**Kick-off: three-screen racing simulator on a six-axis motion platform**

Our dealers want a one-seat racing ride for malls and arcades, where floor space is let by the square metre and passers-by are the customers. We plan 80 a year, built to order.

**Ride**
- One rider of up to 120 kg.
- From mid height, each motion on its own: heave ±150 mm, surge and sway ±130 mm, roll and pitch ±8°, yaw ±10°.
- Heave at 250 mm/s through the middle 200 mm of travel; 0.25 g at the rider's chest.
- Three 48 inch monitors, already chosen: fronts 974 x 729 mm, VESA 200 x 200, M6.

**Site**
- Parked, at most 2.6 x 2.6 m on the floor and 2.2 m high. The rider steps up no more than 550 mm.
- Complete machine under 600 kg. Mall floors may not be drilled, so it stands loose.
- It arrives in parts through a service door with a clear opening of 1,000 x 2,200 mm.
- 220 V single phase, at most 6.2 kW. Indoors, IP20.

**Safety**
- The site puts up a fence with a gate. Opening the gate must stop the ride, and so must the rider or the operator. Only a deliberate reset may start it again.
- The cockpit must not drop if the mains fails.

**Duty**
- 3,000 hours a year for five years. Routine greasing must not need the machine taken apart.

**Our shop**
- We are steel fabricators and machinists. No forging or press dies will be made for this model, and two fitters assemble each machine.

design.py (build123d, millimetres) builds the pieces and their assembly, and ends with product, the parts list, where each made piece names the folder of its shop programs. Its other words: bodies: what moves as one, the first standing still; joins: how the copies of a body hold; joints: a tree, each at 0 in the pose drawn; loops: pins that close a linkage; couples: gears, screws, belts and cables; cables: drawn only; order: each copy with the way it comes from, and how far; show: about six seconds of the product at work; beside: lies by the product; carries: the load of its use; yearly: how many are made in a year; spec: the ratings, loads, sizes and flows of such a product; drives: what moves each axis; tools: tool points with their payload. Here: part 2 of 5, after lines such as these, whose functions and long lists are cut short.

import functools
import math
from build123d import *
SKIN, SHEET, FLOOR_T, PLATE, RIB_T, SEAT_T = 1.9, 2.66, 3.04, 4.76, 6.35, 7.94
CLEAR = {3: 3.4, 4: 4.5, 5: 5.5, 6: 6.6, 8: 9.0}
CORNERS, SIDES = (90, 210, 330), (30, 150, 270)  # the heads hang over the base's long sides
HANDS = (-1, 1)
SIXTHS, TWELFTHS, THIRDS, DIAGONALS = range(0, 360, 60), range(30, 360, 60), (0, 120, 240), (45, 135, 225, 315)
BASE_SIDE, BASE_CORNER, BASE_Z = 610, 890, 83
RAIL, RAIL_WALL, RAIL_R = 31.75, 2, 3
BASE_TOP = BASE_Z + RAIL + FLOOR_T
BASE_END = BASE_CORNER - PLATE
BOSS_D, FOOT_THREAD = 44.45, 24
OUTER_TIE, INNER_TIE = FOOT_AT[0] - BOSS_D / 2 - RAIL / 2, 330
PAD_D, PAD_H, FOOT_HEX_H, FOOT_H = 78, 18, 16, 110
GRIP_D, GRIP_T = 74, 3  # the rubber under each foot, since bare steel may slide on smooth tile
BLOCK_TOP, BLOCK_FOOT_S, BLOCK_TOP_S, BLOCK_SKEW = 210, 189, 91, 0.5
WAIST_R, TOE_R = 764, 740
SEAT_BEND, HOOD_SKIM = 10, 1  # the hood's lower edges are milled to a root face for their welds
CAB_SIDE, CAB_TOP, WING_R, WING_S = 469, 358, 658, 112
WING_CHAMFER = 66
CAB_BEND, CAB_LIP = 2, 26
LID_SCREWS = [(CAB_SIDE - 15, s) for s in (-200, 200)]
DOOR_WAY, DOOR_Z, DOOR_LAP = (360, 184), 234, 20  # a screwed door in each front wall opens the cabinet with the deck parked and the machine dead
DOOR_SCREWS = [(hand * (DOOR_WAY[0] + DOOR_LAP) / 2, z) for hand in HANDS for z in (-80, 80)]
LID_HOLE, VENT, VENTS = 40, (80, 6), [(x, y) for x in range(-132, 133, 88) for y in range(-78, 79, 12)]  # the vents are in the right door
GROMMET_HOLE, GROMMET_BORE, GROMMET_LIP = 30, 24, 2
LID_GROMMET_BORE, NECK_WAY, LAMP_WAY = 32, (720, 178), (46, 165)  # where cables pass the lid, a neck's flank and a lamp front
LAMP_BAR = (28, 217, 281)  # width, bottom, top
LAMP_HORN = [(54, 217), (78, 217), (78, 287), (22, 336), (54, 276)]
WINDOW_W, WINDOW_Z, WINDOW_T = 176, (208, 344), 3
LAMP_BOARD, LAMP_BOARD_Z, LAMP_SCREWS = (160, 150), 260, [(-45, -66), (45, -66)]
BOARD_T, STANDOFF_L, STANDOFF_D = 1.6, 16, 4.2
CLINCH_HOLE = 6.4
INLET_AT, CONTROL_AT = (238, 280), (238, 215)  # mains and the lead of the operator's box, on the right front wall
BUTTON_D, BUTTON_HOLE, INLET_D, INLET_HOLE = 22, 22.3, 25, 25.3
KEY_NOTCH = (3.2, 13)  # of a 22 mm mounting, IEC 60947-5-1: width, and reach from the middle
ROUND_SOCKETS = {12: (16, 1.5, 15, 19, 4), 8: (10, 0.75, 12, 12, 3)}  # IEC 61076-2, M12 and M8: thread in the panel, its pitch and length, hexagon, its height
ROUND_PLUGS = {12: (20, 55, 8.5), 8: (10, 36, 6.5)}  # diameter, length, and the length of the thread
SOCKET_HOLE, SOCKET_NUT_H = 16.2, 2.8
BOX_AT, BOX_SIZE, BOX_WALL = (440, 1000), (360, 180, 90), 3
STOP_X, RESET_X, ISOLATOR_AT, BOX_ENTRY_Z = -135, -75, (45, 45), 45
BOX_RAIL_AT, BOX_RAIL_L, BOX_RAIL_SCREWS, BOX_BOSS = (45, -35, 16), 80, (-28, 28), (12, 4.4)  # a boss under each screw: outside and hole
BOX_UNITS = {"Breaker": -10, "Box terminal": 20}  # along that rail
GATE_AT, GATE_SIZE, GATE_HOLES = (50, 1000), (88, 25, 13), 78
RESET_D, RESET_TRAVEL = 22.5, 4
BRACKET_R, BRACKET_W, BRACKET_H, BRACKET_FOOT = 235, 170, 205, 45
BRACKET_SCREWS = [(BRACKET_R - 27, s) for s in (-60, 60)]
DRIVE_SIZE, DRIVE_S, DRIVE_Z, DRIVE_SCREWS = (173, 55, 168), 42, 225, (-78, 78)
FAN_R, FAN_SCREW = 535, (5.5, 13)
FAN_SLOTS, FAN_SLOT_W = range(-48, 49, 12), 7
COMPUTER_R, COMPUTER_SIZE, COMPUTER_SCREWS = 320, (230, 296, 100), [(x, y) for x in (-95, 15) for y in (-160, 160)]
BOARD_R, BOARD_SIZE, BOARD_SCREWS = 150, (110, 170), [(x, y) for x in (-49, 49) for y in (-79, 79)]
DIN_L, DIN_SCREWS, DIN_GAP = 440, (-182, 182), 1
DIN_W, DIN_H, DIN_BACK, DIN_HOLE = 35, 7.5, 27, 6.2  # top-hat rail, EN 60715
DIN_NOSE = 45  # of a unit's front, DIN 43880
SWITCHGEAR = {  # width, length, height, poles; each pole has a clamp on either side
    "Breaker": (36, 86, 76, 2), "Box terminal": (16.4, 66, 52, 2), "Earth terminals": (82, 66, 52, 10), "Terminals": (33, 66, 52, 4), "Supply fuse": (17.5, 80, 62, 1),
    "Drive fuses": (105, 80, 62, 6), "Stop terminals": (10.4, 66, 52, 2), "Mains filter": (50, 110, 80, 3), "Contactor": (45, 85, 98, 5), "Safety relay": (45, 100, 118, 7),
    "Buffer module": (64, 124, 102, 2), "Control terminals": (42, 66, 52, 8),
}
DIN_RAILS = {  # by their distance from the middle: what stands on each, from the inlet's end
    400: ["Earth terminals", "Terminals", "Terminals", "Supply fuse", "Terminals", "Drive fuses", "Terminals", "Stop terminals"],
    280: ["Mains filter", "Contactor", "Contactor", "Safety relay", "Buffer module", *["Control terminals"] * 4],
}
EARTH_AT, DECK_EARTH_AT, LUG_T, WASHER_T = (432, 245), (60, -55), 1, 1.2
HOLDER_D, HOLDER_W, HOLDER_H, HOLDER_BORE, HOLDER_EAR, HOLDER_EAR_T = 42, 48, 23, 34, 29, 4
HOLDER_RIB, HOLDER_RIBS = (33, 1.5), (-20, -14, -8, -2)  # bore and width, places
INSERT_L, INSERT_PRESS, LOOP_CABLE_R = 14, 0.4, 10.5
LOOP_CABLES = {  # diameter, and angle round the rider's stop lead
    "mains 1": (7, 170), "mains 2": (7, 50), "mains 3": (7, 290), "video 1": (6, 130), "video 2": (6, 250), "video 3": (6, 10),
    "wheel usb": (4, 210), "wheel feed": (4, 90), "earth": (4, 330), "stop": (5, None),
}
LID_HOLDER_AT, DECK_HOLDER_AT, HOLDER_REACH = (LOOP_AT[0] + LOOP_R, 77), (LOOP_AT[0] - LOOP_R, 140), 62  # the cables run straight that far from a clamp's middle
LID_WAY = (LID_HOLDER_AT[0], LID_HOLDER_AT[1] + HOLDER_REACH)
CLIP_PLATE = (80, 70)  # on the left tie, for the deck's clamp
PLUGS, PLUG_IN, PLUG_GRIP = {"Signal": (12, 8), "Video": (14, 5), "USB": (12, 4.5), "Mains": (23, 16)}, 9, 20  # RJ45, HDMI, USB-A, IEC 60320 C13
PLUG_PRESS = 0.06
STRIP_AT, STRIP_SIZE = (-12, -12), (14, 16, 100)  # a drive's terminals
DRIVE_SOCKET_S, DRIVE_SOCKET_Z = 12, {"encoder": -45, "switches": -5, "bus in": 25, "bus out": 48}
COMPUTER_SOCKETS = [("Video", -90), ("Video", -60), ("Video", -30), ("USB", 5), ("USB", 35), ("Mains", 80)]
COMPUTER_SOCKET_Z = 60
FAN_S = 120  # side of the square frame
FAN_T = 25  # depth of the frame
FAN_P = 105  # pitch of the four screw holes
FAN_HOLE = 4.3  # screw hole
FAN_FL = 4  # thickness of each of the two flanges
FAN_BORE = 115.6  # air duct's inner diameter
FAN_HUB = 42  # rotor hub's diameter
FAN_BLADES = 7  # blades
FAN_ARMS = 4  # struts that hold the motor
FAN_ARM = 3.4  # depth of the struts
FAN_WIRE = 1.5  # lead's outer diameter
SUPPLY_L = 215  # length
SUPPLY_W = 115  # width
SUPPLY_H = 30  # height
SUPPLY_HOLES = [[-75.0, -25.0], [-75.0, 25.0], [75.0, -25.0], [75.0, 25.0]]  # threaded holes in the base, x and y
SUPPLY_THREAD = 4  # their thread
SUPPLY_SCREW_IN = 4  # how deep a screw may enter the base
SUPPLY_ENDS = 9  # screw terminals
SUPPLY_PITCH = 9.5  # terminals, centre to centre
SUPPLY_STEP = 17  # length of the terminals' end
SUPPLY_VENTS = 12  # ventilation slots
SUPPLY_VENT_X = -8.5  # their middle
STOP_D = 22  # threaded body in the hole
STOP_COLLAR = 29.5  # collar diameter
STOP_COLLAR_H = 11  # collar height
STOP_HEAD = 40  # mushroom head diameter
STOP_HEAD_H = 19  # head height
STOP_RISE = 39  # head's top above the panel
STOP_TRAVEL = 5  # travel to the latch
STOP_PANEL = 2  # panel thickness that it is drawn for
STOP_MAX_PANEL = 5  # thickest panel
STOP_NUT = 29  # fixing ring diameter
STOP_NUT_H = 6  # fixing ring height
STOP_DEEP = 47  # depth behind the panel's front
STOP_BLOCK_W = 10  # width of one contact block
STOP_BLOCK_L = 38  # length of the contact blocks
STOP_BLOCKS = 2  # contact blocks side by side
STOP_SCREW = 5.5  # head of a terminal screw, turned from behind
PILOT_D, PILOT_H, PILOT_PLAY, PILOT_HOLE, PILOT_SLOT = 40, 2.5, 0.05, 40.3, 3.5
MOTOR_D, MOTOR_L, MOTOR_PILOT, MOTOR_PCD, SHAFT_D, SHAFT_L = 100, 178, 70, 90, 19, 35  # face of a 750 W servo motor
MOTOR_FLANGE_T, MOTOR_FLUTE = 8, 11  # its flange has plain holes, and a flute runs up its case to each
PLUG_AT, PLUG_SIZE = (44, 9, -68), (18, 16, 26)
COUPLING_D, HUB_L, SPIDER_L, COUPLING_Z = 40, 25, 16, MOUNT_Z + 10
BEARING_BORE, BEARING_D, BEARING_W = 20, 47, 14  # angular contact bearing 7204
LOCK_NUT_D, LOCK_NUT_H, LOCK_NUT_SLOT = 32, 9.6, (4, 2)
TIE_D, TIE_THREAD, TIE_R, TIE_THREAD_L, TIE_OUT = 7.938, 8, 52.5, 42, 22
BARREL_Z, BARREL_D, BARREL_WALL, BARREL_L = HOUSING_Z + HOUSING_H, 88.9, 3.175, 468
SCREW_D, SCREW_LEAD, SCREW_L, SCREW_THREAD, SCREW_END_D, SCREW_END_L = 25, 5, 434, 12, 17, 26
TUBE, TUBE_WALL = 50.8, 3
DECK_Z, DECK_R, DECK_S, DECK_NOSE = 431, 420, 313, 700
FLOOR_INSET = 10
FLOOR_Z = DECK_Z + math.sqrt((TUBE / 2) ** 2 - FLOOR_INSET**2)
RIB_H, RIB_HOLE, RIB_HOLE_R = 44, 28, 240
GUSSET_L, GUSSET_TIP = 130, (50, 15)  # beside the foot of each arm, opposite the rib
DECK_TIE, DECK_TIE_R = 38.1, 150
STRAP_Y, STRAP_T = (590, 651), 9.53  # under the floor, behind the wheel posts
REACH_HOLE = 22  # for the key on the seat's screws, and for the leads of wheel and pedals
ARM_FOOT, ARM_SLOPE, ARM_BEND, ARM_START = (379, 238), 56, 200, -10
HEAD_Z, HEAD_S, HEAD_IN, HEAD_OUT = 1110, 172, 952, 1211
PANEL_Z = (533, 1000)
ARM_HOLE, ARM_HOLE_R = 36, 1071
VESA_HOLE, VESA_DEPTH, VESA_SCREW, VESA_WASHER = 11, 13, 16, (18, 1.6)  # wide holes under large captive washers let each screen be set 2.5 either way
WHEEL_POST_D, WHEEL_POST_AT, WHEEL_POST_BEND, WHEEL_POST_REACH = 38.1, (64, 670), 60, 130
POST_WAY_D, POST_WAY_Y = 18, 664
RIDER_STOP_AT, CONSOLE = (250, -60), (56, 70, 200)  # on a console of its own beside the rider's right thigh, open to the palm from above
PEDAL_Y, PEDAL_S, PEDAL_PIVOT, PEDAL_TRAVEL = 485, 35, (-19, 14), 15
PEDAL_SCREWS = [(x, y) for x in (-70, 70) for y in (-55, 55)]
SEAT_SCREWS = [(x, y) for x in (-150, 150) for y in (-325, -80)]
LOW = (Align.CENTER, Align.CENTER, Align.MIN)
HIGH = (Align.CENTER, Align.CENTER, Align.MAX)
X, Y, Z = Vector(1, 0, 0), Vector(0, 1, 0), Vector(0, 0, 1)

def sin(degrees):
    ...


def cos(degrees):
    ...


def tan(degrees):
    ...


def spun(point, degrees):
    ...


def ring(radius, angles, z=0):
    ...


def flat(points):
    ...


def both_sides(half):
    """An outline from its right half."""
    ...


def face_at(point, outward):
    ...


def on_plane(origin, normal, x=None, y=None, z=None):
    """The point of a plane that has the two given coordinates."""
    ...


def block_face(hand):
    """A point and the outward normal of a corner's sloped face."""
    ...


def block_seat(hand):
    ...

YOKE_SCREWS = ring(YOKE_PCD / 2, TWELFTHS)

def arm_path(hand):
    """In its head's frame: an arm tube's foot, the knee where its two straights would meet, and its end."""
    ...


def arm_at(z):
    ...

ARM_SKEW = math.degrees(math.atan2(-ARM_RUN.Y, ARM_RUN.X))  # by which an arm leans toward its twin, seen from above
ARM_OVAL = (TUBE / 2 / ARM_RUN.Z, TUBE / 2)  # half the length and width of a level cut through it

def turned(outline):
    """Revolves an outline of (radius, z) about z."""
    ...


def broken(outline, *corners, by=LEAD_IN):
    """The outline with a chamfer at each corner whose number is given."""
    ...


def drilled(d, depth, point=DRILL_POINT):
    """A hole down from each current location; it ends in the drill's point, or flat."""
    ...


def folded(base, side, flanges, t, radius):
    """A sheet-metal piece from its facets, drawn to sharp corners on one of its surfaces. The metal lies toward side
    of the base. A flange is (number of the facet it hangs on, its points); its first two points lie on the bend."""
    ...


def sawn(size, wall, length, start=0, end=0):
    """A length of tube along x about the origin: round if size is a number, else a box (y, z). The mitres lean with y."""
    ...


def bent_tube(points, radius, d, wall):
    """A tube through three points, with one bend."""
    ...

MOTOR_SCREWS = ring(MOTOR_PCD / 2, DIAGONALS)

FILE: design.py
RACE_R, RACE_RIB = 16.5, 2


def make_bearing_inner():
    """With its balls, drawn as a rib that runs in the outer ring."""
    with BuildPart() as inner:
        turned([(BEARING_BORE / 2, 0), (RACE_R - RACE_RIB, 0), (RACE_R - RACE_RIB, 3), (RACE_R + 3, 3), (RACE_R + 3, BEARING_W - 3), (RACE_R - RACE_RIB, BEARING_W - 3), (RACE_R - RACE_RIB, BEARING_W), (BEARING_BORE / 2, BEARING_W)])
    return inner.part


def make_bearing_outer():
    lip, race = RACE_R + RACE_RIB, RACE_R + 3.03
    with BuildPart() as outer:
        turned(broken([(lip, 0), (BEARING_D / 2, 0), (BEARING_D / 2, BEARING_W), (lip, BEARING_W), (lip, BEARING_W - 2.97), (race, BEARING_W - 2.97), (race, 2.97), (lip, 2.97)], 1, 2))
    return outer.part


def coupling_hub(bore):
    """A slit clamp hub with three jaws on its top."""
    with BuildPart() as hub:
        Cylinder(COUPLING_D / 2, HUB_L + SPIDER_L - 1, align=LOW)
        with BuildSketch(Plane.XY.offset(HUB_L)):
            Circle(COUPLING_D / 4 + 0.5)
            for turn in THIRDS:
                Polygon((0, 0), *flat(ring(COUPLING_D, (turn + 17.5, turn + 102.5))), align=None)
        extrude(amount=SPIDER_L, mode=Mode.SUBTRACT)
        Hole(bore / 2)
        Box(COUPLING_D, 1.5, HUB_L - 5, align=(Align.MAX, Align.CENTER, Align.MIN), mode=Mode.SUBTRACT)
        with Locations(face_at((-14.5, -COUPLING_D / 2, 9), -Y)):  # the sunk head of its clamp screw
            drilled(9, 13, point=False)
    return hub.part


def make_motor_hub():
    return coupling_hub(SHAFT_D)


def make_screw_hub():
    return coupling_hub(SCREW_END_D)


def make_spider():
    with BuildPart() as spider:
        with BuildSketch():
            Circle(COUPLING_D / 4)
            for turn in TWELFTHS:
                Polygon((0, 0), *flat(ring(COUPLING_D, (turn - 12.5, turn + 12.5))), align=None)
            Circle(COUPLING_D / 2 - 0.3, mode=Mode.INTERSECT)
            Circle(COUPLING_D / 8, mode=Mode.SUBTRACT)
        extrude(amount=SPIDER_L)
    return spider.part


ROTOR_D, ROTOR_Z = 46, (-125, -25)
PLUG_PIN = (6, 11, 16)


def make_motor_case():
    """Its mounting face lies on z = 0; brake and encoder fill the rear."""
    outer, bore, room = MOTOR_D / 2, SHAFT_D / 2 + 0.03, ROTOR_D / 2 + 0.5
    pilot = (MOTOR_PILOT - PILOT_PLAY) / 2
    outside = [(0, -MOTOR_L), (outer, -MOTOR_L), (outer, 0), (pilot, 0), (pilot, 3)]
    inside = [(bore, 3), (bore, ROTOR_Z[1] + 0.05), (room, ROTOR_Z[1] + 0.05), (room, ROTOR_Z[0] - 0.05), (bore, ROTOR_Z[0] - 0.05), (bore, ROTOR_Z[0] - 31), (0, ROTOR_Z[0] - 31)]
    with BuildPart() as case:
        turned(broken(outside + inside, 1, 4, by=1))
        with BuildSketch(Plane.XY.offset(-MOTOR_FLANGE_T)):
            with PolarLocations(MOTOR_PCD / 2 + MOTOR_FLUTE / 2, len(DIAGONALS), DIAGONALS[0]):
                SlotCenterToCenter(MOTOR_FLUTE, MOTOR_FLUTE)
        extrude(amount=-MOTOR_L, mode=Mode.SUBTRACT)
        with Locations(*MOTOR_SCREWS):
            drilled(CLEAR[5], MOTOR_FLANGE_T, point=False)
        with Locations((PLUG_AT[0], 0, PLUG_AT[2] - 6)):
            Box(outer, 38, 56, align=(Align.MIN, Align.CENTER, Align.CENTER), mode=Mode.SUBTRACT)
        with Locations(*[(PLUG_AT[0], hand * PLUG_AT[1], PLUG_AT[2]) for hand in HANDS]):  # sockets for power and brake, and for the encoder
            Box(*PLUG_PIN, align=(Align.MAX, Align.CENTER, Align.CENTER), mode=Mode.SUBTRACT)
    return case.part


def make_motor_rotor():
    shaft, end = SHAFT_D / 2, ROTOR_Z[0] - 30
    with BuildPart() as rotor:
        turned(broken([(0, end), (shaft, end), (shaft, ROTOR_Z[0]), (ROTOR_D / 2, ROTOR_Z[0]), (ROTOR_D / 2, ROTOR_Z[1]), (shaft, ROTOR_Z[1]), (shaft, SHAFT_L), (0, SHAFT_L)], 6))
    return rotor.part


def make_motor_plug():
    with BuildPart() as plug:
        Box(*PLUG_SIZE, align=(Align.MIN, Align.CENTER, Align.CENTER))
        fillet(plug.edges().filter_by(Axis.Z), 3)
        Box(PLUG_PIN[0], *[side + PLUG_PRESS for side in PLUG_PIN[1:]], align=(Align.MAX, Align.CENTER, Align.CENTER))
    return plug.part


def make_limit_switch():
    """It lies on the barrel and clips round the tie rod, whose axis is z."""
    with BuildPart() as switch:
        with BuildSketch():
            Circle(TIE_D / 2 + 2)
            with Locations((-4.5, 7)):
                Rectangle(8, 13)
            Circle(TIE_D / 2, mode=Mode.SUBTRACT)
            with Locations((-TIE_R, 0)):
                Circle(BARREL_D / 2 + 0.1, mode=Mode.SUBTRACT)
            Rectangle(TIE_D - 0.9, TIE_D, align=(Align.CENTER, Align.MAX), mode=Mode.SUBTRACT)
        extrude(amount=11, both=True)
    return switch.part


# Standard fasteners
CAP_HEAD = {4: (7, 3), 5: (8.5, 4), 6: (10, 5), 8: (13, 6)}  # ISO 4762: head, key
BUTTON_HEAD = {3: (5.7, 1.65, 2), 4: (7.6, 2.2, 2.5), 5: (9.5, 2.75, 3), 6: (10.5, 3.3, 4)}  # ISO 7380: head, its height, key


def key_socket(key, top, depth):
    with BuildSketch(Plane.XY.offset(top)) as hexagon:
        RegularPolygon(key / 2, 6, major_radius=False)
    extrude(hexagon.sketch, amount=-depth, mode=Mode.SUBTRACT)


def make_cap_screw(size, length):
    head, key = CAP_HEAD[size]
    with BuildPart() as screw:
        turned(broken([(0, -length), (size / 2, -length), (size / 2, 0), (head / 2, 0), (head / 2, size), (0, size)], 1))
        key_socket(key, size, 0.55 * size)
    return screw.part


def make_button_screw(size, length):
    head, height, key = BUTTON_HEAD[size]
    with BuildPart() as screw:
        turned([(0, -length), (size / 2, -length), (size / 2, 0), (head / 2, 0), (head / 2, 0.2 * height), (0.38 * head, 0.7 * height), (0.22 * head, height), (0, height)])
        key_socket(key, height, 0.6 * height)
    return screw.part


def make_screen_screw():
    """Its captive washer bears on z = 0."""
    d, thickness = VESA_WASHER
    with BuildPart() as screw:
        Cylinder(d / 2, thickness, align=LOW)
        with Locations((0, 0, thickness)):
            add(make_button_screw(6, VESA_SCREW))
    return screw.part


def make_fan_screw():
    (size, length), head = FAN_SCREW, 10.4
    with BuildPart() as screw:
        turned([(0, -length), (0.1 * size, -length), (size / 2, 0.8 * size - length), (size / 2, 0), (head / 2, 0), (head / 2, 2.64), (3.5, 4.56), (0, 4.56)])
        with Locations(*[Pos(0, 0, 4.56) * Rot(0, 0, turn) for turn in (0, 90)]):
            Box(5.5, 1.2, 5, mode=Mode.SUBTRACT)
    return screw.part


def make_set_screw():
    with BuildPart() as screw:
        turned(broken([(0, -6), (3, -6), (3, 0), (0, 0)], 1))
        key_socket(3, 0, 3)
    return screw.part


def make_nut(size, flats, height):
    with BuildPart() as nut:
        with BuildSketch():
            RegularPolygon(flats / 2, 6, major_radius=False)
            Circle(size / 2, mode=Mode.SUBTRACT)
        extrude(amount=height)
    return nut.part


def make_lock_nut():
    """A nylon ring locks it, and a socket with four pegs turns it from the end."""
    width, depth = LOCK_NUT_SLOT
    with BuildPart() as nut:
        turned(broken([(BEARING_BORE / 2, 0), (LOCK_NUT_D / 2, 0), (LOCK_NUT_D / 2, LOCK_NUT_H), (BEARING_BORE / 2, LOCK_NUT_H)], 1, 2, by=1.5))
        with PolarLocations(LOCK_NUT_D / 2, 4):
            Box(2 * depth, width, LOCK_NUT_H, align=LOW, mode=Mode.SUBTRACT)
    return nut.part


def make_lock_washer():
    """DIN 127 B, M5, pressed flat."""
    with BuildPart() as washer:
        Cylinder(4.6, WASHER_T, align=LOW)
        Hole(2.55)
        Box(10, 0.6, WASHER_T, align=(Align.MIN, Align.CENTER, Align.MIN), mode=Mode.SUBTRACT)
    return washer.part


def make_clinch_nut():
    with BuildPart() as nut:
        turned([(2.5, -0.9), (CLINCH_HOLE / 2, -0.9), (CLINCH_HOLE / 2, 0), (4.35, 0), (4.35, 2), (2.5, 2)])
    return nut.part


def make_standoff():
    with BuildPart() as standoff:
        Cylinder(STANDOFF_D / 2, STANDOFF_L, align=LOW)
        Hole(1.5)
    return standoff.part


# Base
def base_half(side, r):
    """Half the width of the base's triangle at r along a corner, for long sides at that distance."""
    return (side - r * cos(60)) / sin(60)


BASE_RAIL_L = 2 * base_half(BASE_END, BASE_SIDE - RAIL / 2)
OUTER_TIE_L, INNER_TIE_L = (2 * base_half(BASE_SIDE - RAIL, r) for r in (OUTER_TIE, INNER_TIE))
SAWN = {  # section, wall, length, mitres
    "base_rail": ((RAIL, RAIL), RAIL_WALL, BASE_RAIL_L, 30, -30),
    "outer_tie": ((RAIL, RAIL), RAIL_WALL, OUTER_TIE_L, 30, -30),
    "inner_tie": ((RAIL, RAIL), RAIL_WALL, INNER_TIE_L, 30, -30),
}


def sawn_piece(name):
    with BuildPart() as tube:
        sawn(*SAWN[name])
    return tube.part


def make_base_rail():
    return sawn_piece("base_rail")


def make_outer_tie():
    return sawn_piece("outer_tie")


def make_inner_tie():
    return sawn_piece("inner_tie")


def in_frame(turn, r, points):
    return flat(spun((r + x, y, 0), turn) for x, y in points)


FAN_SCREWS = [(x * FAN_P / 2, y * FAN_P / 2) for x in HANDS for y in HANDS]
SUPPLY_SCREWS = [(y, x) for x, y in SUPPLY_HOLES]
GEAR_TURN, COMPUTER_TURN, _ = SIDES  # switchgear and board lie behind the right door, the computer behind the left, the supply between them
GEAR_NUTS = [p for turn in CORNERS for p in in_frame(turn, 0, BRACKET_SCREWS)] + in_frame(COMPUTER_TURN, COMPUTER_R, COMPUTER_SCREWS)
RAIL_SCREWS = [(r, s) for r in DIN_RAILS for s in DIN_SCREWS]
GEAR_NUTS += in_frame(GEAR_TURN, 0, [*RAIL_SCREWS, EARTH_AT])


def make_base_plate():
    with BuildPart() as plate:
        with BuildSketch():
            Polygon(*flat(spun((BASE_END, hand * base_half(BASE_SIDE, BASE_END), 0), turn) for turn in CORNERS for hand in HANDS), align=None)
            for turn in CORNERS:  # a grille under each fan
                for x in FAN_SLOTS:
                    with Locations(Rot(0, 0, turn) * Pos(FAN_R + x, 0)):
                        SlotOverall(2 * math.sqrt((FAN_S / 2 - 4) ** 2 - x**2), FAN_SLOT_W, rotation=90, mode=Mode.SUBTRACT)
                with Locations(*in_frame(turn, FAN_R, FAN_SCREWS)):
                    Circle(3, mode=Mode.SUBTRACT)
            with Locations(*in_frame(GEAR_TURN, 0, SUPPLY_SCREWS)):
                Circle(CLEAR[4] / 2, mode=Mode.SUBTRACT)
            with Locations(*in_frame(GEAR_TURN, BOARD_R, BOARD_SCREWS)):
                Circle(STANDOFF_D / 2, mode=Mode.SUBTRACT)
            with Locations(*GEAR_NUTS):
                Circle(CLINCH_HOLE / 2, mode=Mode.SUBTRACT)
        extrude(amount=FLOOR_T)
    return plate.part


def make_foot_boss():
    with BuildPart() as boss:
        turned([(FOOT_THREAD / 2, 0), (BOSS_D / 2, 0), (BOSS_D / 2, RAIL), (FOOT_THREAD / 2, RAIL)])
    return boss.part


def make_foot():
    with BuildPart() as foot:
        turned(broken([(0, 0), (PAD_D / 2, 0), (PAD_D / 2, PAD_H), (FOOT_THREAD / 2, PAD_H), (FOOT_THREAD / 2, FOOT_H), (0, FOOT_H)], 1, 2, 4, by=2))
        with BuildSketch(Plane.XY.offset(PAD_H)):
            RegularPolygon(18, 6, major_radius=False)
        extrude(amount=FOOT_HEX_H)
    return foot.part


def make_foot_pad():
    with BuildPart() as pad:
        Cylinder(GRIP_D / 2, GRIP_T, align=LOW)
    return pad.part


def joint_seat(place, slot=0):
    """Pilot hole and threads for a yoke. A slot runs on downhill, so that a plate can be lowered onto the pilot."""
    seat = Plane(place)
    downhill = (seat.z_dir * seat.z_dir.Z - Z).normalized()
    with BuildSketch(Plane(seat.origin + downhill * slot / 2, x_dir=downhill, z_dir=seat.z_dir)) as hole:
        SlotCenterToCenter(slot, PILOT_HOLE) if slot else Circle(PILOT_HOLE / 2)
    extrude(hole.sketch, amount=-SEAT_T, mode=Mode.SUBTRACT)
    with Locations(*[place * Pos(p) for p in YOKE_SCREWS]):
        drilled(6, SEAT_T, point=False)

def make_corner_hood():
    """The thick plate that carries two lower joints."""
    flanges = []
    for hand in HANDS:
        point, out = block_face(hand)
        front, foot = BASE_END + SEAT_T * out.X, BASE_TOP - HOOD_SKIM + SEAT_T * out.Z
        rear = WAIST_R + (TOE_R - WAIST_R) * (BLOCK_TOP - foot) / (BLOCK_TOP - BASE_TOP)
        flanges.append((0, [on_plane(point, out, x=x, z=z) for x, z in ((WAIST_R, BLOCK_TOP), (front, BLOCK_TOP), (front, foot), (rear, foot))]))
    top = [on_plane(*block_face(hand), x=x, z=BLOCK_TOP) for hand, x in ((-1, WAIST_R), (-1, BASE_END), (1, BASE_END), (1, WAIST_R))]
    with BuildPart() as hood:
        folded(top, -Z, flanges, SEAT_T, SEAT_BEND)
        split(bisect_by=Plane.XY.offset(BASE_TOP))
        for hand in HANDS:
            joint_seat(block_seat(hand))
    return hood.part


def make_corner_face():
    side = base_half(BASE_SIDE, BASE_CORNER)
    with BuildPart() as face:
        with BuildSketch():
            Polygon(*both_sides([(side, 0), (side, BASE_TOP - BASE_Z), (BLOCK_TOP_S, BLOCK_TOP - BASE_Z)]), align=None)
        extrude(amount=PLATE)
    return face.part


def neck_flank(hand):
    waist, lamp = on_plane(*block_face(1), x=WAIST_R, z=BLOCK_TOP).Y, hand * (WING_S + SKIN)
    return [Vector(WAIST_R - 0.05, hand * waist, BLOCK_TOP), Vector(WING_R + SKIN, lamp, BLOCK_TOP), Vector(TOE_R - SHEET, lamp, BASE_TOP + SHEET)]


def neck_way(hand):
    a, b, c = neck_flank(hand)
    out = (c - a).cross(b - a).normalized() * hand
    return face_at(on_plane(a, out, x=NECK_WAY[0], z=NECK_WAY[1]), out)


def make_corner_neck():
    """It closes the corner between the hood and the lamp."""
    left, right = map(neck_flank, HANDS)
    with BuildPart() as neck:
        folded(left[:2] + right[1::-1], -Z, [(0, left), (0, right)], SHEET, SHEET)
        split(bisect_by=Plane((WING_R + SKIN, 0, 0), z_dir=X))
        with Locations(*map(neck_way, HANDS)):
            drilled(GROMMET_HOLE, SHEET, point=False)
    return neck.part


# Cabinet
def cabinet_wall(door=False, entries=()):
    """One side of the hexagon, and the flanks of the two wings beside it."""
    half, toe = CAB_SIDE * tan(30), 3.2
    flanges = []
    for hand in HANDS:
        corner = [(CAB_SIDE, hand * half, z) for z in (BASE_TOP, CAB_TOP)]
        wing = [(CAB_SIDE, BASE_TOP), (CAB_SIDE, CAB_TOP), (WING_R - WING_CHAMFER, CAB_TOP), (WING_R, CAB_TOP - WING_CHAMFER), (WING_R, BLOCK_TOP - toe), (TOE_R - 2 * toe, BASE_TOP)]
        wing = [spun((r, -hand * WING_S, z), 60 * hand) for r, z in wing]
        flanges += [(0, corner + [wing[1], wing[0]]), (len(flanges) + 1, wing)]
    lip = half - CAB_LIP
    flanges.insert(4, (0, [(CAB_SIDE - x, s, CAB_TOP - SKIN) for x, s in ((0, -lip), (0, lip), (CAB_LIP, lip), (CAB_LIP, -lip))]))
    with BuildPart() as wall:
        folded([(CAB_SIDE, s, z) for s, z in both_sides([(half, BASE_TOP), (half, CAB_TOP)])], X, flanges, SKIN, CAB_BEND)
        with Locations(*[(r, s, CAB_TOP) for r, s in LID_SCREWS]):
            drilled(CLINCH_HOLE, SKIN, point=False)
        if door:
            with BuildSketch(Plane(wall_seat((0, DOOR_Z)))):
                RectangleRounded(*DOOR_WAY, 10)
                with Locations(*DOOR_SCREWS):
                    Circle(CLINCH_HOLE / 2)
            extrude(amount=-SKIN, mode=Mode.SUBTRACT)
        for at, d in entries:
            with Locations(wall_seat(at)):
                drilled(d, SKIN, point=False)
    return wall.part


def wall_seat(at):
    return Plane((CAB_SIDE + SKIN, *at), x_dir=Y, z_dir=X).location


def make_cabinet_wall():
    return cabinet_wall()


def make_computer_wall():
    return cabinet_wall(door=True)


def make_service_wall():
    return cabinet_wall(door=True, entries=[(INLET_AT, INLET_HOLE), (CONTROL_AT, SOCKET_HOLE)])


def cabinet_door(vents):
    with BuildPart() as door:
        with BuildSketch():
            RectangleRounded(*[side + 2 * DOOR_LAP for side in DOOR_WAY], 10)
            with Locations(*DOOR_SCREWS):
                Circle(CLEAR[5] / 2, mode=Mode.SUBTRACT)
            if vents:
                with Locations(*vents):
                    SlotOverall(*VENT, mode=Mode.SUBTRACT)
        extrude(amount=SKIN)
    return door.part


def make_service_door():
    return cabinet_door(VENTS)


def make_computer_door():
    return cabinet_door([])


LID_HOLDER_NUTS = [(LID_HOLDER_AT[0] + hand * HOLDER_EAR, LID_HOLDER_AT[1]) for hand in HANDS]


def make_cabinet_lid():
    side, wing = CAB_SIDE + SKIN, WING_S + SKIN
    half = [(side, side * tan(30)), (side, wing), (WING_R - WING_CHAMFER - SKIN - 0.2, wing), (WING_R - 0.2, WING_S - WING_CHAMFER)]
    with BuildPart() as lid:
        with BuildSketch():
            Polygon(*flat(spun(p, turn) for turn in CORNERS for p in [(r, -s) for r, s in half] + half[::-1]), align=None)
            with Locations(LID_WAY):
                Circle(LID_HOLE / 2, mode=Mode.SUBTRACT)
            with Locations(*[p for turn in SIDES for p in in_frame(turn, 0, LID_SCREWS)]):
                Circle(CLEAR[5] / 2, mode=Mode.SUBTRACT)
            with Locations(*LID_HOLDER_NUTS):
                Circle(CLINCH_HOLE / 2, mode=Mode.SUBTRACT)
        extrude(amount=SKIN)
    return lid.part


def make_lamp_front():
    shoulder, crown = (WING_S, CAB_TOP - WING_CHAMFER), (WING_S - WING_CHAMFER, CAB_TOP)
    flanges = [(0, [(WING_R, hand * shoulder[0], shoulder[1]), (WING_R, hand * crown[0], crown[1]), (WING_R - WING_CHAMFER, hand * WING_S, CAB_TOP)]) for hand in HANDS]
    with BuildPart() as front:
        folded([(WING_R, s, z) for s, z in both_sides([(WING_S, BASE_TOP), shoulder, crown])], X, flanges, SKIN, CAB_BEND)
        with BuildSketch(Plane.YZ.offset(WING_R)):
            Polygon(*both_sides([(LAMP_BAR[0] / 2, z) for z in LAMP_BAR[1:]]), align=None)
            Polygon(*LAMP_HORN, align=None)
            mirror(about=Plane.YZ)
            with Locations(*[(s, LAMP_BOARD_Z + z) for s, z in LAMP_SCREWS]):
                Circle(STANDOFF_D / 2)
            with Locations(*both_sides([LAMP_WAY])):
                Circle(GROMMET_HOLE / 2)
        extrude(amount=SKIN, mode=Mode.SUBTRACT)
    return front.part


def make_lamp_window():
    height = WINDOW_Z[1] - WINDOW_Z[0]
    with BuildPart() as window:
        with BuildSketch():
            Polygon(*both_sides([(WINDOW_W / 2, 0), (WINDOW_W / 2, height - 50), (WINDOW_W / 2 - 50, height)]), align=None)
        extrude(amount=WINDOW_T)
    return window.part


def bare_board(size, holes):
    with BuildPart() as board:
        with BuildSketch():
            Rectangle(*size)
            with Locations(*holes):
                Circle(1.6, mode=Mode.SUBTRACT)
        extrude(amount=BOARD_T)
    return board.part


def make_lamp_board():
    return bare_board(LAMP_BOARD, LAMP_SCREWS)


def make_motion_board():
    return bare_board(BOARD_SIZE, BOARD_SCREWS)


DRIVE_HOLES = [(BRACKET_R, hand * DRIVE_S, DRIVE_Z + z) for hand in HANDS for z in DRIVE_SCREWS]


def make_drive_bracket():
    heel = [(BRACKET_R, hand * BRACKET_W / 2, BASE_TOP) for hand in HANDS]
    with BuildPart() as bracket:
        folded(heel + [Vector(p) + Z * BRACKET_H for p in heel[::-1]], -X, [(0, heel + [Vector(p) - X * BRACKET_FOOT for p in heel[::-1]])], SHEET, SHEET)
        with Locations(*[face_at(p, X) for p in DRIVE_HOLES]):
            drilled(CLINCH_HOLE, SHEET, point=False)
        with Locations(*[(r, s, BASE_TOP + SHEET) for r, s in BRACKET_SCREWS]):
            drilled(CLEAR[5], SHEET, point=False)
    return bracket.part


# Bought electrical gear, by its outside
EAR_T = 3
DRIVE_PORTS = {use: face_at((DRIVE_SIZE[0], DRIVE_SOCKET_S, z), X) for use, z in DRIVE_SOCKET_Z.items()}
COMPUTER_PORTS = [(kind, face_at((-COMPUTER_SIZE[0] / 2, y, COMPUTER_SOCKET_Z), -X)) for kind, y in COMPUTER_SOCKETS]


def plug_section(kind, press=0):
    """Two cut corners key it."""
    w, h = (side + press for side in PLUGS[kind])
    with BuildSketch() as section:
        Polygon(*both_sides([(w / 2 - h / 3, -h / 2), (w / 2, -h / 6), (w / 2, h / 2)]), align=None)
    return section.sketch


def socket(kind, place):
    extrude(place * plug_section(kind), amount=-PLUG_IN, mode=Mode.SUBTRACT)


def make_plug(kind):
    with BuildPart() as plug:
        Box(*[side + 4 for side in PLUGS[kind]], PLUG_GRIP, align=LOW)
        fillet(plug.edges().filter_by(Axis.Z), 2)
        extrude(plug_section(kind, PLUG_PRESS), amount=-PLUG_IN)
    return plug.part


def make_earth_lug():
    with BuildPart() as lug:
        with BuildSketch():
            Circle(5)
            Rectangle(12, 6, align=(Align.MIN, Align.CENTER))
            Circle(2.65, mode=Mode.SUBTRACT)
        extrude(amount=LUG_T)
        with Locations((16, 0, 3.2)):
            Cylinder(3, 12, rotation=(0, 90, 0))
    return lug.part


def make_servo_drive():
    """Its back lies on x = 0; terminals and sockets face +x."""
    depth, width, height = DRIVE_SIZE
    behind = (Align.MIN, Align.CENTER, Align.CENTER)
    with BuildPart() as drive:
        Box(EAR_T, width, height, align=behind)
        Box(depth, width, height - 26, align=behind)
        with Locations(*[(EAR_T + 12 + 10 * k, -width / 2, 0) for k in range(12)]):  # cooling fins
            Box(7, 30, height, align=behind, mode=Mode.SUBTRACT)
        with Locations((depth, *STRIP_AT)):
            Box(*STRIP_SIZE, align=behind)
        for port in DRIVE_PORTS.values():
            socket("Signal", port)
        with Locations(*[face_at((EAR_T, 0, z), X) for z in DRIVE_SCREWS]):
            drilled(CLEAR[5], EAR_T, point=False)
    return drive.part


def make_fan_frame():
    with BuildPart() as frame:
        with BuildSketch(Plane.XY, Plane.XY.offset(FAN_T - FAN_FL)):
            RectangleRounded(FAN_S, FAN_S, (FAN_S - FAN_P) * 0.42)
        extrude(amount=FAN_FL)
        with Locations((0, 0, FAN_T / 2)):
            Cylinder(FAN_S / 2 - 0.2, FAN_T)
            Cylinder(FAN_BORE / 2, FAN_T, mode=Mode.SUBTRACT)
        with Locations((0, 0, FAN_ARM / 2)):
            Cylinder(FAN_HUB / 2, FAN_ARM)  # motor's base, with the circuit board inside
        reach = (FAN_BORE + 1 - FAN_HUB) / 2 + 1
        for k in range(FAN_ARMS):
            with Locations(Location((0, 0, 0), (0, 0, 360 / FAN_ARMS * k - 90)) * Location((FAN_HUB / 2 - 1 + reach / 2, 0, FAN_ARM / 2))):
                Box(reach, 2 * FAN_WIRE + 1.4, FAN_ARM)
        with Locations(*[(x, y, FAN_T / 2) for x in (-FAN_P / 2, FAN_P / 2) for y in (-FAN_P / 2, FAN_P / 2)]):
            Cylinder(FAN_HOLE / 2, FAN_T, mode=Mode.SUBTRACT)
        with Locations((0, -FAN_HUB / 2 + 1 - FAN_S / 2, FAN_WIRE / 2)):
            Box(2 * FAN_WIRE + 0.1, FAN_S, FAN_WIRE + 0.1, mode=Mode.SUBTRACT)  # the leads' channel, out through the flange
    return frame.part


def make_fan_rotor():
    low, high = FAN_ARM + 0.4, FAN_T - 0.5
    tall, tip = high - low - 0.8, FAN_BORE / 2 - 0.012 * FAN_S - 0.1
    with BuildPart() as blade:
        for r, lean in ((FAN_HUB / 2 - 0.6, 48), (tip + 2, 28)):
            c, s = math.cos(math.radians(lean)), math.sin(math.radians(lean))
            half = tall / s / 2 * 0.94
            with BuildSketch(Plane((r, 0, (low + high) / 2), (0, c, s), (1, 0, 0))):
                with BuildLine():
                    ThreePointArc((-half, 0), (0, half * 0.14 + 0.5 + FAN_S / 150), (half, 0))
                    ThreePointArc((half, 0), (0, half * 0.14), (-half, 0))
                make_face()
        loft()
        with Locations((0, 0, (low + high) / 2)):
            Cylinder(tip, high - low, mode=Mode.INTERSECT)
    with BuildPart() as rotor:
        with Locations((0, 0, (low + high) / 2)):
            Cylinder(FAN_HUB / 2, high - low)
        fillet(rotor.edges().group_by(Axis.Z)[-1], FAN_HUB * 0.04)
        for k in range(FAN_BLADES):
            add(blade.part.rotate(Axis.Z, 360 / FAN_BLADES * k))
    return rotor.part


def make_fan_leads():
    start, end = -FAN_HUB / 2 + 0.9, -FAN_S / 2 - 12  # the first 12 mm of about 300
    with BuildPart() as leads:
        with Locations(*[Location((x, (start + end) / 2, FAN_WIRE / 2), (90, 0, 0)) for x in (-FAN_WIRE / 2, FAN_WIRE / 2)]):
            Cylinder(FAN_WIRE / 2 - 0.02, start - end)
    return leads.part


def make_computer():
    depth, width, height = COMPUTER_SIZE
    with BuildPart() as computer:
        Box(depth, width, height, align=LOW)
        fillet(computer.edges().filter_by(Axis.Z), 6)
        Box(depth - 20, width + 44, EAR_T, align=LOW)
        with Locations(*[(x, y, EAR_T) for x, y in COMPUTER_SCREWS]):
            drilled(CLEAR[5], EAR_T, point=False)
        for kind, port in COMPUTER_PORTS:
            socket(kind, port)
        with Locations(*[(x, 0, height) for x in range(-80, 81, 16)]):
            Box(6, width - 80, 4, mode=Mode.SUBTRACT)
    return computer.part


def make_supply_case():
    edge = SUPPLY_L / 2 - SUPPLY_STEP  # the cover ends here, the terminals begin
    side = -SUPPLY_W / 2 + 3 + SUPPLY_ENDS * SUPPLY_PITCH / 2  # middle of the terminals
    low = Align.CENTER, Align.CENTER, Align.MIN
    with BuildPart() as supply:
        with Locations((-SUPPLY_STEP / 2, 0, 0)):
            Box(SUPPLY_L - SUPPLY_STEP, SUPPLY_W, SUPPLY_H, align=low)
        Box(SUPPLY_L, SUPPLY_W, 1.5, align=low)
        with Locations((edge + SUPPLY_STEP / 2 - 1, side, 0)):
            Box(SUPPLY_STEP - 2, SUPPLY_ENDS * SUPPLY_PITCH + 1.5, SUPPLY_H - 13, align=low)
        with Locations(*[(edge + SUPPLY_STEP / 2 - 1, side + (k - SUPPLY_ENDS / 2) * SUPPLY_PITCH, 0) for k in range(SUPPLY_ENDS + 1)]):
            Box(SUPPLY_STEP - 2, 1.5, SUPPLY_H - 5, align=low)
        with Locations(*[(edge + SUPPLY_STEP / 2, side + (k + 0.5 - SUPPLY_ENDS / 2) * SUPPLY_PITCH, SUPPLY_H - 13) for k in range(SUPPLY_ENDS)]):
            Cylinder(SUPPLY_PITCH * 0.35, 2.5, align=low)  # terminal screws
        with Locations(*[(edge + SUPPLY_STEP / 2, side + (k + 0.5 - SUPPLY_ENDS / 2) * SUPPLY_PITCH, SUPPLY_H - 10.5) for k in range(SUPPLY_ENDS)]):
            Box(SUPPLY_PITCH * 0.6, 1, 1.6, mode=Mode.SUBTRACT)
        with Locations(Location((edge, SUPPLY_W / 2 - 5, SUPPLY_H / 2), (0, 90, 0))):
            Cylinder(2.5, 4, align=low)  # trims the output voltage
        with Locations((SUPPLY_VENT_X, 0, SUPPLY_H)):
            with GridLocations(16, 0, SUPPLY_VENTS, 1):
                Box(6, SUPPLY_W - 24, 2, mode=Mode.SUBTRACT)
        with Locations(*[(x, y, 0) for x, y in SUPPLY_HOLES]):
            Cylinder(SUPPLY_THREAD / 2, SUPPLY_SCREW_IN, align=low, mode=Mode.SUBTRACT)
    return supply.part


def make_supply_terminal_cover():
    edge = SUPPLY_L / 2 - SUPPLY_STEP
    with BuildPart() as cover:
        with Locations((edge + 0.3, -SUPPLY_W / 2 + 3 + SUPPLY_ENDS * SUPPLY_PITCH / 2, SUPPLY_H - 0.5)):
            Box(SUPPLY_STEP - 0.3, SUPPLY_ENDS * SUPPLY_PITCH + 1.5, 1.2, align=(Align.MIN, Align.CENTER, Align.MAX))
        with Locations((SUPPLY_L / 2, -SUPPLY_W / 2 + 3 + SUPPLY_ENDS * SUPPLY_PITCH / 2, SUPPLY_H - 0.5)):
            Box(1.2, SUPPLY_ENDS * SUPPLY_PITCH + 1.5, 7, align=(Align.MAX, Align.CENTER, Align.MAX))
    return cover.part


def make_din_rail(length, screws):
    """It runs along y."""
    with BuildPart() as rail:
        with BuildSketch(Plane.XZ):
            Polygon(*both_sides([(DIN_BACK / 2, 0), (DIN_BACK / 2, DIN_H - 1), (DIN_W / 2, DIN_H - 1), (DIN_W / 2, DIN_H), (DIN_BACK / 2 - 1, DIN_H), (DIN_BACK / 2 - 1, 1)]), align=None)
        extrude(amount=length / 2, both=True)
        with Locations(*[(0, s, 1) for s in screws]):
            drilled(DIN_HOLE, 1, point=False)
    return rail.part


def rail_terminal(name, side, pole):
    width, length, height, poles = SWITCHGEAR[name]
    return (side * (length / 2 - 6), width * ((pole + 0.5) / poles - 0.5), 0.7 * height)


def make_rail_unit(name):
    """Switchgear that clips on the rail: a stepped case with a row of terminals on each shoulder."""
    width, length, height, poles = SWITCHGEAR[name]
    with BuildPart() as unit:
        with BuildSketch(Plane.XZ):
            hook = [(DIN_W / 2, DIN_H), (DIN_W / 2, DIN_H - 1), (DIN_W / 2 - 0.7, DIN_H - 1), (DIN_W / 2 + 1, DIN_H - 4)]
            Polygon(*both_sides(hook + [(length / 2, DIN_H - 4), (length / 2, 0.7 * height), (DIN_NOSE / 2, 0.7 * height), (DIN_NOSE / 2, height)]), align=None)
        extrude(amount=width / 2, both=True)
        with Locations(*[rail_terminal(name, side, pole) for side in HANDS for pole in range(poles)]):
            drilled(min(5, round(width / poles - 1.5, 1)), 6, point=False)
    return unit.part


def make_stop_body():
    with BuildPart() as body:
        Cylinder(STOP_COLLAR / 2, STOP_COLLAR_H, align=(Align.CENTER, Align.CENTER, Align.MIN))
        fillet(body.edges().group_by(Axis.Z)[-1], 1.2)
        Cylinder(STOP_D / 2, STOP_MAX_PANEL + STOP_NUT_H + 2, rotation=(180, 0, 0), align=(Align.CENTER, Align.CENTER, Align.MIN))
        with Locations((0, 0, STOP_COLLAR_H)):
            Cylinder(0.41 * STOP_D + 0.15, 2 * STOP_TRAVEL + 2, mode=Mode.SUBTRACT)  # the head's stem slides here
    return body.part


def make_stop_head():
    with BuildPart() as head:
        with Locations((0, 0, STOP_RISE - STOP_HEAD_H / 2)):
            Cylinder(STOP_HEAD / 2, STOP_HEAD_H)
        fillet(head.edges().group_by(Axis.Z)[-1], 0.5 * STOP_HEAD_H)
        fillet(head.edges().group_by(Axis.Z)[0], 1.5)
        with Locations((0, 0, STOP_COLLAR_H - 0.8)):
            Cylinder(0.41 * STOP_D, STOP_RISE - STOP_COLLAR_H - 2, align=(Align.CENTER, Align.CENTER, Align.MIN))
        with BuildSketch(Plane.XY.offset(STOP_RISE)):  # arrows that show the way to turn
            for a in THIRDS:
                SlotArc(CenterArc((0, 0), 0.19 * STOP_HEAD, a, 60), 0.035 * STOP_HEAD)
                with Locations(Rot(0, 0, a) * Pos(0.19 * STOP_HEAD, 0) * Rot(0, 0, 30)):
                    RegularPolygon(0.07 * STOP_HEAD, 3)
        extrude(amount=-0.7, mode=Mode.SUBTRACT)
    return head.part


def make_stop_nut():
    with BuildPart() as nut:
        with Locations((0, 0, -STOP_PANEL - STOP_NUT_H / 2)):
            Cylinder(STOP_NUT / 2, STOP_NUT_H)
            with PolarLocations(STOP_NUT / 2, 12):
                Cylinder(0.05 * STOP_NUT, STOP_NUT_H, mode=Mode.SUBTRACT)
            Cylinder(STOP_D / 2, STOP_NUT_H, mode=Mode.SUBTRACT)
    return nut.part


def make_stop_contacts():
    top = -STOP_MAX_PANEL - STOP_NUT_H - 2
    with BuildPart() as contacts:
        with Locations((0, 0, top - 3)):
            Box(STOP_COLLAR, STOP_COLLAR, 6)  # coupling on the body's end
        fillet(contacts.edges().filter_by(Axis.Z), 2)
        with Locations((0, 0, (top - 6 - STOP_DEEP) / 2)):
            with GridLocations(STOP_BLOCK_W, 0, STOP_BLOCKS, 1):
                Box(STOP_BLOCK_W - 0.3, STOP_BLOCK_L, STOP_DEEP + top - 6)
        with GridLocations(STOP_BLOCK_W, STOP_BLOCK_L, STOP_BLOCKS, 2):
            with Locations((0, 0, 8 - STOP_DEEP)):
                Box(4.5, 12, 4.5, mode=Mode.SUBTRACT)  # the wire goes in at the block's end
        with GridLocations(STOP_BLOCK_W, STOP_BLOCK_L - 10, STOP_BLOCKS, 2):
            with Locations((0, 0, -STOP_DEEP)):
                Cylinder(STOP_SCREW / 2 + 0.5, 6, mode=Mode.SUBTRACT)
            with Locations((0, 0, 2.2 - STOP_DEEP)):
                Cylinder(STOP_SCREW / 2, 2.4)  # terminal screw, sunk
            with Locations((0, 0, 1 - STOP_DEEP)):
                Box(STOP_SCREW, 1, 1.6, mode=Mode.SUBTRACT)
    return contacts.part


def make_reset_body():
    with BuildPart() as body:
        tail, floor = STOP_MAX_PANEL + STOP_NUT_H + 2, 1
        turned(broken([(0, -tail), (STOP_D / 2, -tail), (STOP_D / 2, 0), (STOP_COLLAR / 2, 0), (STOP_COLLAR / 2, STOP_COLLAR_H), (RESET_D / 2 + 0.15, STOP_COLLAR_H), (RESET_D / 2 + 0.15, floor), (0, floor)], 4, by=2))
    return body.part


def make_reset_button():
    with BuildPart() as button:
        low = 1.2 + RESET_TRAVEL
        turned(broken([(0, low), (RESET_D / 2, low), (RESET_D / 2, STOP_COLLAR_H), (0, STOP_COLLAR_H)], 2))
    return button.part


BOX_RAIL = Pos(BOX_RAIL_AT)
BOX_BREAKER = (BOX_RAIL_AT[0], BOX_RAIL_AT[1] + BOX_UNITS["Breaker"])
BOX_MAINS = [face_at((BOX_SIZE[0] / 2, y, BOX_ENTRY_Z), X) for _, y in (ISOLATOR_AT, BOX_BREAKER)]  # in, out
BOX_SOCKETS = [face_at(((STOP_X + RESET_X) / 2, -BOX_SIZE[1] / 2, BOX_ENTRY_Z / 2), -Y), face_at((-BOX_SIZE[0] / 2, 0, BOX_ENTRY_Z / 2), -X)]  # machine, gate switch
BOX_SCREWS = [(x * (BOX_SIZE[0] / 2 - 7), y * (BOX_SIZE[1] / 2 - 7)) for x in HANDS for y in HANDS]


def make_control_box():
    length, width, height = BOX_SIZE
    with BuildPart() as box:
        with BuildSketch():
            RectangleRounded(length, width, 6)
        extrude(amount=height - BOX_WALL)
        with BuildSketch(Plane.XY.offset(BOX_WALL)):
            Rectangle(length - 2 * BOX_WALL, width - 2 * BOX_WALL)
            with Locations(*BOX_SCREWS):  # bosses for the lid's screws
                Circle(6, mode=Mode.SUBTRACT)
        extrude(amount=height, mode=Mode.SUBTRACT)
        with Locations(*[BOX_RAIL * Pos(0, s) for s in BOX_RAIL_SCREWS]):
            Cylinder(BOX_BOSS[0] / 2, BOX_RAIL_AT[2], align=HIGH)
            drilled(BOX_BOSS[1], BOX_RAIL_AT[2] - BOX_WALL, point=False)
        with Locations(*[(x * (length / 2 - 25), y * (width / 2 - 15), BOX_WALL) for x in HANDS for y in HANDS]):  # it hangs by these
            drilled(CLEAR[5], BOX_WALL, point=False)
        for seats, d in ((BOX_MAINS, INLET_HOLE), (BOX_SOCKETS, SOCKET_HOLE)):
            with Locations(*seats):
                drilled(d, BOX_WALL, point=False)
    return box.part


def make_control_lid():
    """Its face lies on z = 0."""
    with BuildPart() as lid:
        with BuildSketch():
            RectangleRounded(*BOX_SIZE[:2], 6)
            with Locations(BOX_BREAKER):
                Rectangle(DIN_NOSE + 1, SWITCHGEAR["Breaker"][0] + 1, mode=Mode.SUBTRACT)
            with Locations((STOP_X, 0), (RESET_X, 0), ISOLATOR_AT):
                Circle(BUTTON_HOLE / 2, mode=Mode.SUBTRACT)
                Rectangle(*KEY_NOTCH, align=(Align.CENTER, Align.MIN), mode=Mode.SUBTRACT)
        extrude(amount=-BOX_WALL)
        with Locations(*BOX_SCREWS):  # the heads of its captive screws
            Cylinder(3.5, 1.5, align=LOW)
    return lid.part


def make_gate_sensor():
    """The gate's switch and its magnet have the same case."""
    with BuildPart() as case:
        with BuildSketch():
            RectangleRounded(*GATE_SIZE[:2], 2)
            with GridLocations(GATE_HOLES, 0, 2, 1):
                Circle(CLEAR[4] / 2, mode=Mode.SUBTRACT)
        extrude(amount=GATE_SIZE[2])
    return case.part


def make_round_socket(size):
    """Its hexagon seats on z = 0."""
    shank, _, tail, flats, height = ROUND_SOCKETS[size]
    floor = height - ROUND_PLUGS[size][2] - 0.5
    with BuildPart() as shell:
        add(make_nut(size, flats, height))
        turned(broken([(0, -tail), (shank / 2, -tail), (shank / 2, 0), (size / 2, 0), (size / 2, floor), (0, floor)], 1))
    return shell.part


def make_round_plug(size):
    """Its threaded ring seats on z = 0."""
    d, length, reach = ROUND_PLUGS[size]
    with BuildPart() as plug:
        turned(broken([(0, -reach), (size / 2, -reach), (size / 2, 0), (d / 2, 0), (d / 2, length / 2), (0.3 * d, length - reach), (0, length - reach)], 1))
    return plug.part


def make_isolator_knob():
    with BuildPart() as knob:
        Box(64, 64, 6, align=LOW)
        Cylinder(22, 16, align=LOW)
        Box(12, 44, 32, align=LOW)
        Cylinder(BUTTON_D / 2, 14, align=HIGH)
        Box(KEY_NOTCH[0] - 0.4, KEY_NOTCH[1] - 0.3, SKIN - 0.2, align=(Align.CENTER, Align.MIN, Align.MAX))
    return knob.part


ISOLATOR_SIZE = (58, 58, 48)


def make_isolator_contacts():
    """Its ring nut bears on the panel's back at z = 0."""
    with BuildPart() as block:
        Cylinder(14.5, 14, align=HIGH)
        Cylinder(BUTTON_D / 2, 14, align=HIGH, mode=Mode.SUBTRACT)
        with Locations((0, 0, -14)):
            Box(*ISOLATOR_SIZE, align=HIGH)
    return block.part


def make_inlet_gland():
    with BuildPart() as gland:
        turned([(7, -8), (INLET_D / 2, -8), (INLET_D / 2, 0), (13.5, 0), (13.5, 22), (10, 27), (7, 27)])
        add(make_nut(INLET_D, 29, 6.5))
    return gland.part


def make_grommet(hole, bore, panel, barb=3):
    bore, hole, rim, back, lip = bore / 2, hole / 2, hole / 2 + 3, hole / 2 + barb, GROMMET_LIP
    with BuildPart() as grommet:
        turned(broken([(bore, -panel - lip), (back, -panel - lip), (back, -panel), (hole, -panel), (hole, 0), (rim, 0), (rim, lip), (bore, lip)], 0, 1, 6, 7))
    return grommet.part


HOLDER_SCREWS = [(hand * HOLDER_EAR, 0, HOLDER_EAR_T) for hand in HANDS]


def make_cable_clip():
    """Its foot and its hinged cover as one, shut. The conduit comes from -y."""
    rib, width = HOLDER_RIB
    with BuildPart() as clip:
        with BuildSketch(Plane.XZ):
            Rectangle(2 * HOLDER_EAR + 14, HOLDER_EAR_T, align=(Align.CENTER, Align.MIN))
            Rectangle(HOLDER_D, HOLDER_H, align=(Align.CENTER, Align.MIN))
            with Locations((0, HOLDER_H)):
                Circle(HOLDER_D / 2)
                Circle(HOLDER_BORE / 2, mode=Mode.SUBTRACT)
        extrude(amount=HOLDER_W / 2, both=True)
        with BuildSketch(*[Plane.XZ.offset(-y) for y in HOLDER_RIBS]):
            with Locations((0, HOLDER_H)):
                Circle(HOLDER_BORE / 2)
                Circle(rib / 2, mode=Mode.SUBTRACT)
        extrude(amount=width / 2, both=True)
        with Locations(*HOLDER_SCREWS):
            drilled(CLEAR[5], HOLDER_EAR_T, point=False)
    return clip.part


def loop_lane(use):
    """How far a cable lies outward of the conduit's middle, and above it."""
    turn = LOOP_CABLES[use][1]
    return (0, 0) if turn is None else (LOOP_CABLE_R * cos(turn), LOOP_CABLE_R * sin(turn))


def make_clip_insert():
    """Its axis is y. Its holes are slit open, so that it goes round leads that have their plugs on; the slits aren't drawn"""
    with BuildPart() as insert:
        with BuildSketch(Plane.XZ):
            Circle((HOLDER_BORE + INSERT_PRESS) / 2)
            for use, (d, _) in LOOP_CABLES.items():
                with Locations(loop_lane(use)):
                    Circle((d - INSERT_PRESS) / 2, mode=Mode.SUBTRACT)
        extrude(amount=INSERT_L / 2, both=True)
    return insert.part


# Deck
def deck_outline(inset):
    """Six corners, anticlockwise from the left of the rear edge."""
    r, side, nose = DECK_R - inset, DECK_R * cos(60) + DECK_S * sin(60) - inset, DECK_NOSE - inset
    right = [(base_half(side, r), -r), flat([spun((r, -base_half(side, r), 0), 30)])[0], (base_half(r, nose), nose)]
    return both_sides(right)[-1:] + both_sides(right)[:-1]


DECK_EDGES = [(Vector(a), Vector(b)) for a, b in zip(deck_outline(0), deck_outline(0)[1:] + deck_outline(0)[:1])]
RIB_S = arm_at(FLOOR_Z).Y - math.hypot(ARM_OVAL[0] * sin(ARM_SKEW), ARM_OVAL[1] * cos(ARM_SKEW)) - RIB_T / 2  # a rib lies against the arms
SAWN |= {name: (TUBE, TUBE_WALL, (DECK_EDGES[k][1] - DECK_EDGES[k][0]).length, 30, -30) for k, name in enumerate(("rear_rim", "side_rim", "long_rim", "nose_rim"))}
SAWN["deck_tie"] = ((DECK_TIE, DECK_TIE), RAIL_WALL, 2 * RIB_S - RIB_T, 0, 0)


def make_rear_rim():
    return sawn_piece("rear_rim")


def make_side_rim():
    return sawn_piece("side_rim")


def make_long_rim():
    return sawn_piece("long_rim")


def make_nose_rim():
    return sawn_piece("nose_rim")


def make_deck_tie():
    return sawn_piece("deck_tie")

CLIP_PLATE_AT = Vector(DECK_TIE_R + (DECK_TIE + CLIP_PLATE[0]) / 2, spun(DECK_HOLDER_AT, -SIDES[1]).Y, 0)  # in the left head's frame
CLIP_PLATE_THREADS = flat(spun((DECK_HOLDER_AT[0] + x, DECK_HOLDER_AT[1]), -SIDES[1]) - CLIP_PLATE_AT for x, *_ in HOLDER_SCREWS)


def make_clip_plate():
    """It lies against the left tie, flush with its underside."""
    with BuildPart() as plate:
        with BuildSketch():
            RectangleRounded(*CLIP_PLATE, 4)
            with Locations(*CLIP_PLATE_THREADS):
                Circle(2.5, mode=Mode.SUBTRACT)
        extrude(amount=RIB_T)
    return plate.part


def make_post_strap():
    """It lies between the long rims, and takes the rider's pull on the wheel out of the floor."""
    inset = math.sqrt((TUBE / 2) ** 2 - (FLOOR_Z - STRAP_T - DECK_Z) ** 2)
    with BuildPart() as strap:
        with BuildSketch():
            Polygon(*both_sides([(base_half(DECK_R - inset, y), y) for y in STRAP_Y]), align=None)
        extrude(amount=STRAP_T)
    return strap.part


def make_deck_rib():
    """A vee in a corner's frame. It is welded to the feet of two neighbouring arms, and carries their bending across the deck."""
    s, z = RIB_S - RIB_T / 2, (FLOOR_Z - RIB_H, FLOOR_Z)
    knee, end = s / tan(60), DECK_R - 16
    legs = [[spun((r, -hand * s, h), 60 * hand) for r, h in ((knee, z[0]), (knee, z[1]), (end, z[1]), (end, z[0]))] for hand in HANDS]
    with BuildPart() as rib:
        folded(legs[0], X, [(0, legs[1])], RIB_T, 8)
        for hand in HANDS:
            with Locations(Rot(0, 0, 60 * hand) * Pos(0, -hand * RIB_S, DECK_Z) * Rot(90, 0, 0)):
                with Locations((DECK_R, 0, 0)):
                    Cylinder(TUBE / 2, RIB_T, mode=Mode.SUBTRACT)
                with Locations((RIB_HOLE_R, 0, 0)):
                    Cylinder(RIB_HOLE / 2, RIB_T, mode=Mode.SUBTRACT)
    return rib.part


def make_arm_gusset():
    """It stands under the floor, against the outer side of an arm's foot. Its origin lies on the rim's axis."""
    top, end = FLOOR_Z - DECK_Z, -18
    with BuildPart() as gusset:
        with BuildSketch():
            Polygon((end, top), (-GUSSET_L, top), (-GUSSET_L, top - GUSSET_TIP[1]), (GUSSET_TIP[0] - GUSSET_L, top - RIB_H), (end, top - RIB_H), align=None)
            Circle(TUBE / 2, mode=Mode.SUBTRACT)
        extrude(amount=RIB_T)
    return gusset.part


def gusset_place(hand):
    """In its head's frame."""
    reach = (DECK_R - ARM_FOOT[0] - (TUBE / 2 + RIB_T) * sin(ARM_SKEW) - TUBE / 2) / cos(ARM_SKEW) + TUBE / 2
    foot = Pos(ARM_FOOT[0], hand * ARM_FOOT[1], DECK_Z) * Rot(0, 0, -hand * ARM_SKEW)
    return foot * Pos(reach, hand * (TUBE + RIB_T) / 2 + RIB_T / 2, 0) * Rot(90, 0, 0)


def arm_slot():
    """The floor's cut-out for an arm: half an oval in four arcs, open toward +x."""
    length, width = (half + 0.2 for half in ARM_OVAL)
    oval = [(-length * sin(22.5 * k), width * cos(22.5 * k)) for k in range(9)]
    with BuildSketch() as slot:
        with BuildLine():
            for k in range(0, 8, 2):
                ThreePointArc(*oval[k:k + 3])
            Polyline(oval[-1], (TUBE, -width), (TUBE, width), oval[0])
        make_face()
    return slot.sketch


POST_WAYS = both_sides([(WHEEL_POST_AT[0], POST_WAY_Y)]) + [RIDER_STOP_AT]


def make_deck_floor():
    arm, slot = arm_at(FLOOR_Z), arm_slot()
    with BuildPart() as floor:
        with BuildSketch():
            Polygon(*deck_outline(FLOOR_INSET), align=None)
            with Locations(*[Rot(0, 0, turn) * Pos(arm.X, hand * arm.Y) * Rot(0, 0, -hand * ARM_SKEW) for turn in SIDES for hand in HANDS]):
                add(slot, mode=Mode.SUBTRACT)
            with Locations(*SEAT_SCREWS):
                Circle(REACH_HOLE / 2, mode=Mode.SUBTRACT)
            with Locations(*POST_WAYS):
                Circle(POST_WAY_D / 2, mode=Mode.SUBTRACT)
            with Locations(DECK_EARTH_AT):
                Circle(CLINCH_HOLE / 2, mode=Mode.SUBTRACT)
            with Locations((0, PEDAL_Y)):
                Circle(REACH_HOLE / 2, mode=Mode.SUBTRACT)
                with Locations(*PEDAL_SCREWS):
                    Circle(CLEAR[6] / 2, mode=Mode.SUBTRACT)
        extrude(amount=SHEET)
    return floor.part


# Arms and heads
def arm_notch(hand):
    """An arm's seat on the rim."""
    return face_at((DECK_R, hand * (ARM_FOOT[1] + TUBE / 2), DECK_Z), Y * hand)


def arm_hole(hand):
    """Cables leave an arm here, inside the head."""
    return face_at((ARM_HOLE_R, hand * (HEAD_S - TUBE / 2), HEAD_Z), Y * -hand)


def arm_tube(hand):
    with BuildPart() as arm:
        bent_tube(arm_path(hand), ARM_BEND, TUBE, TUBE_WALL)
        with Locations(arm_notch(hand)):
            drilled(TUBE, TUBE + 5, point=False)
        with Locations(arm_hole(hand)):
            drilled(ARM_HOLE, TUBE / 3, point=False)
    return arm.part


def make_left_arm():
    return arm_tube(1)


def make_right_arm():
    return arm_tube(-1)


def panel_plane():
    """It lies on the two tubes of an arm, on the rider's side."""
    up = Vector(cos(ARM_SLOPE), 0, sin(ARM_SLOPE))
    inward = Vector(-up.Z, 0, up.X)
    return Plane(Vector(ARM_FOOT[0], 0, DECK_Z) + inward * (TUBE / 2), x_dir=-Y, z_dir=inward)


def make_arm_panel():
    lift = TUBE / 2 * cos(ARM_SLOPE)
    with BuildPart() as panel:
        with BuildSketch():
            Polygon(*both_sides([(arm_at(z - lift).Y + 3, (z - lift - DECK_Z) / sin(ARM_SLOPE)) for z in PANEL_Z]), align=None)
        extrude(amount=SKIN)
    return panel.part
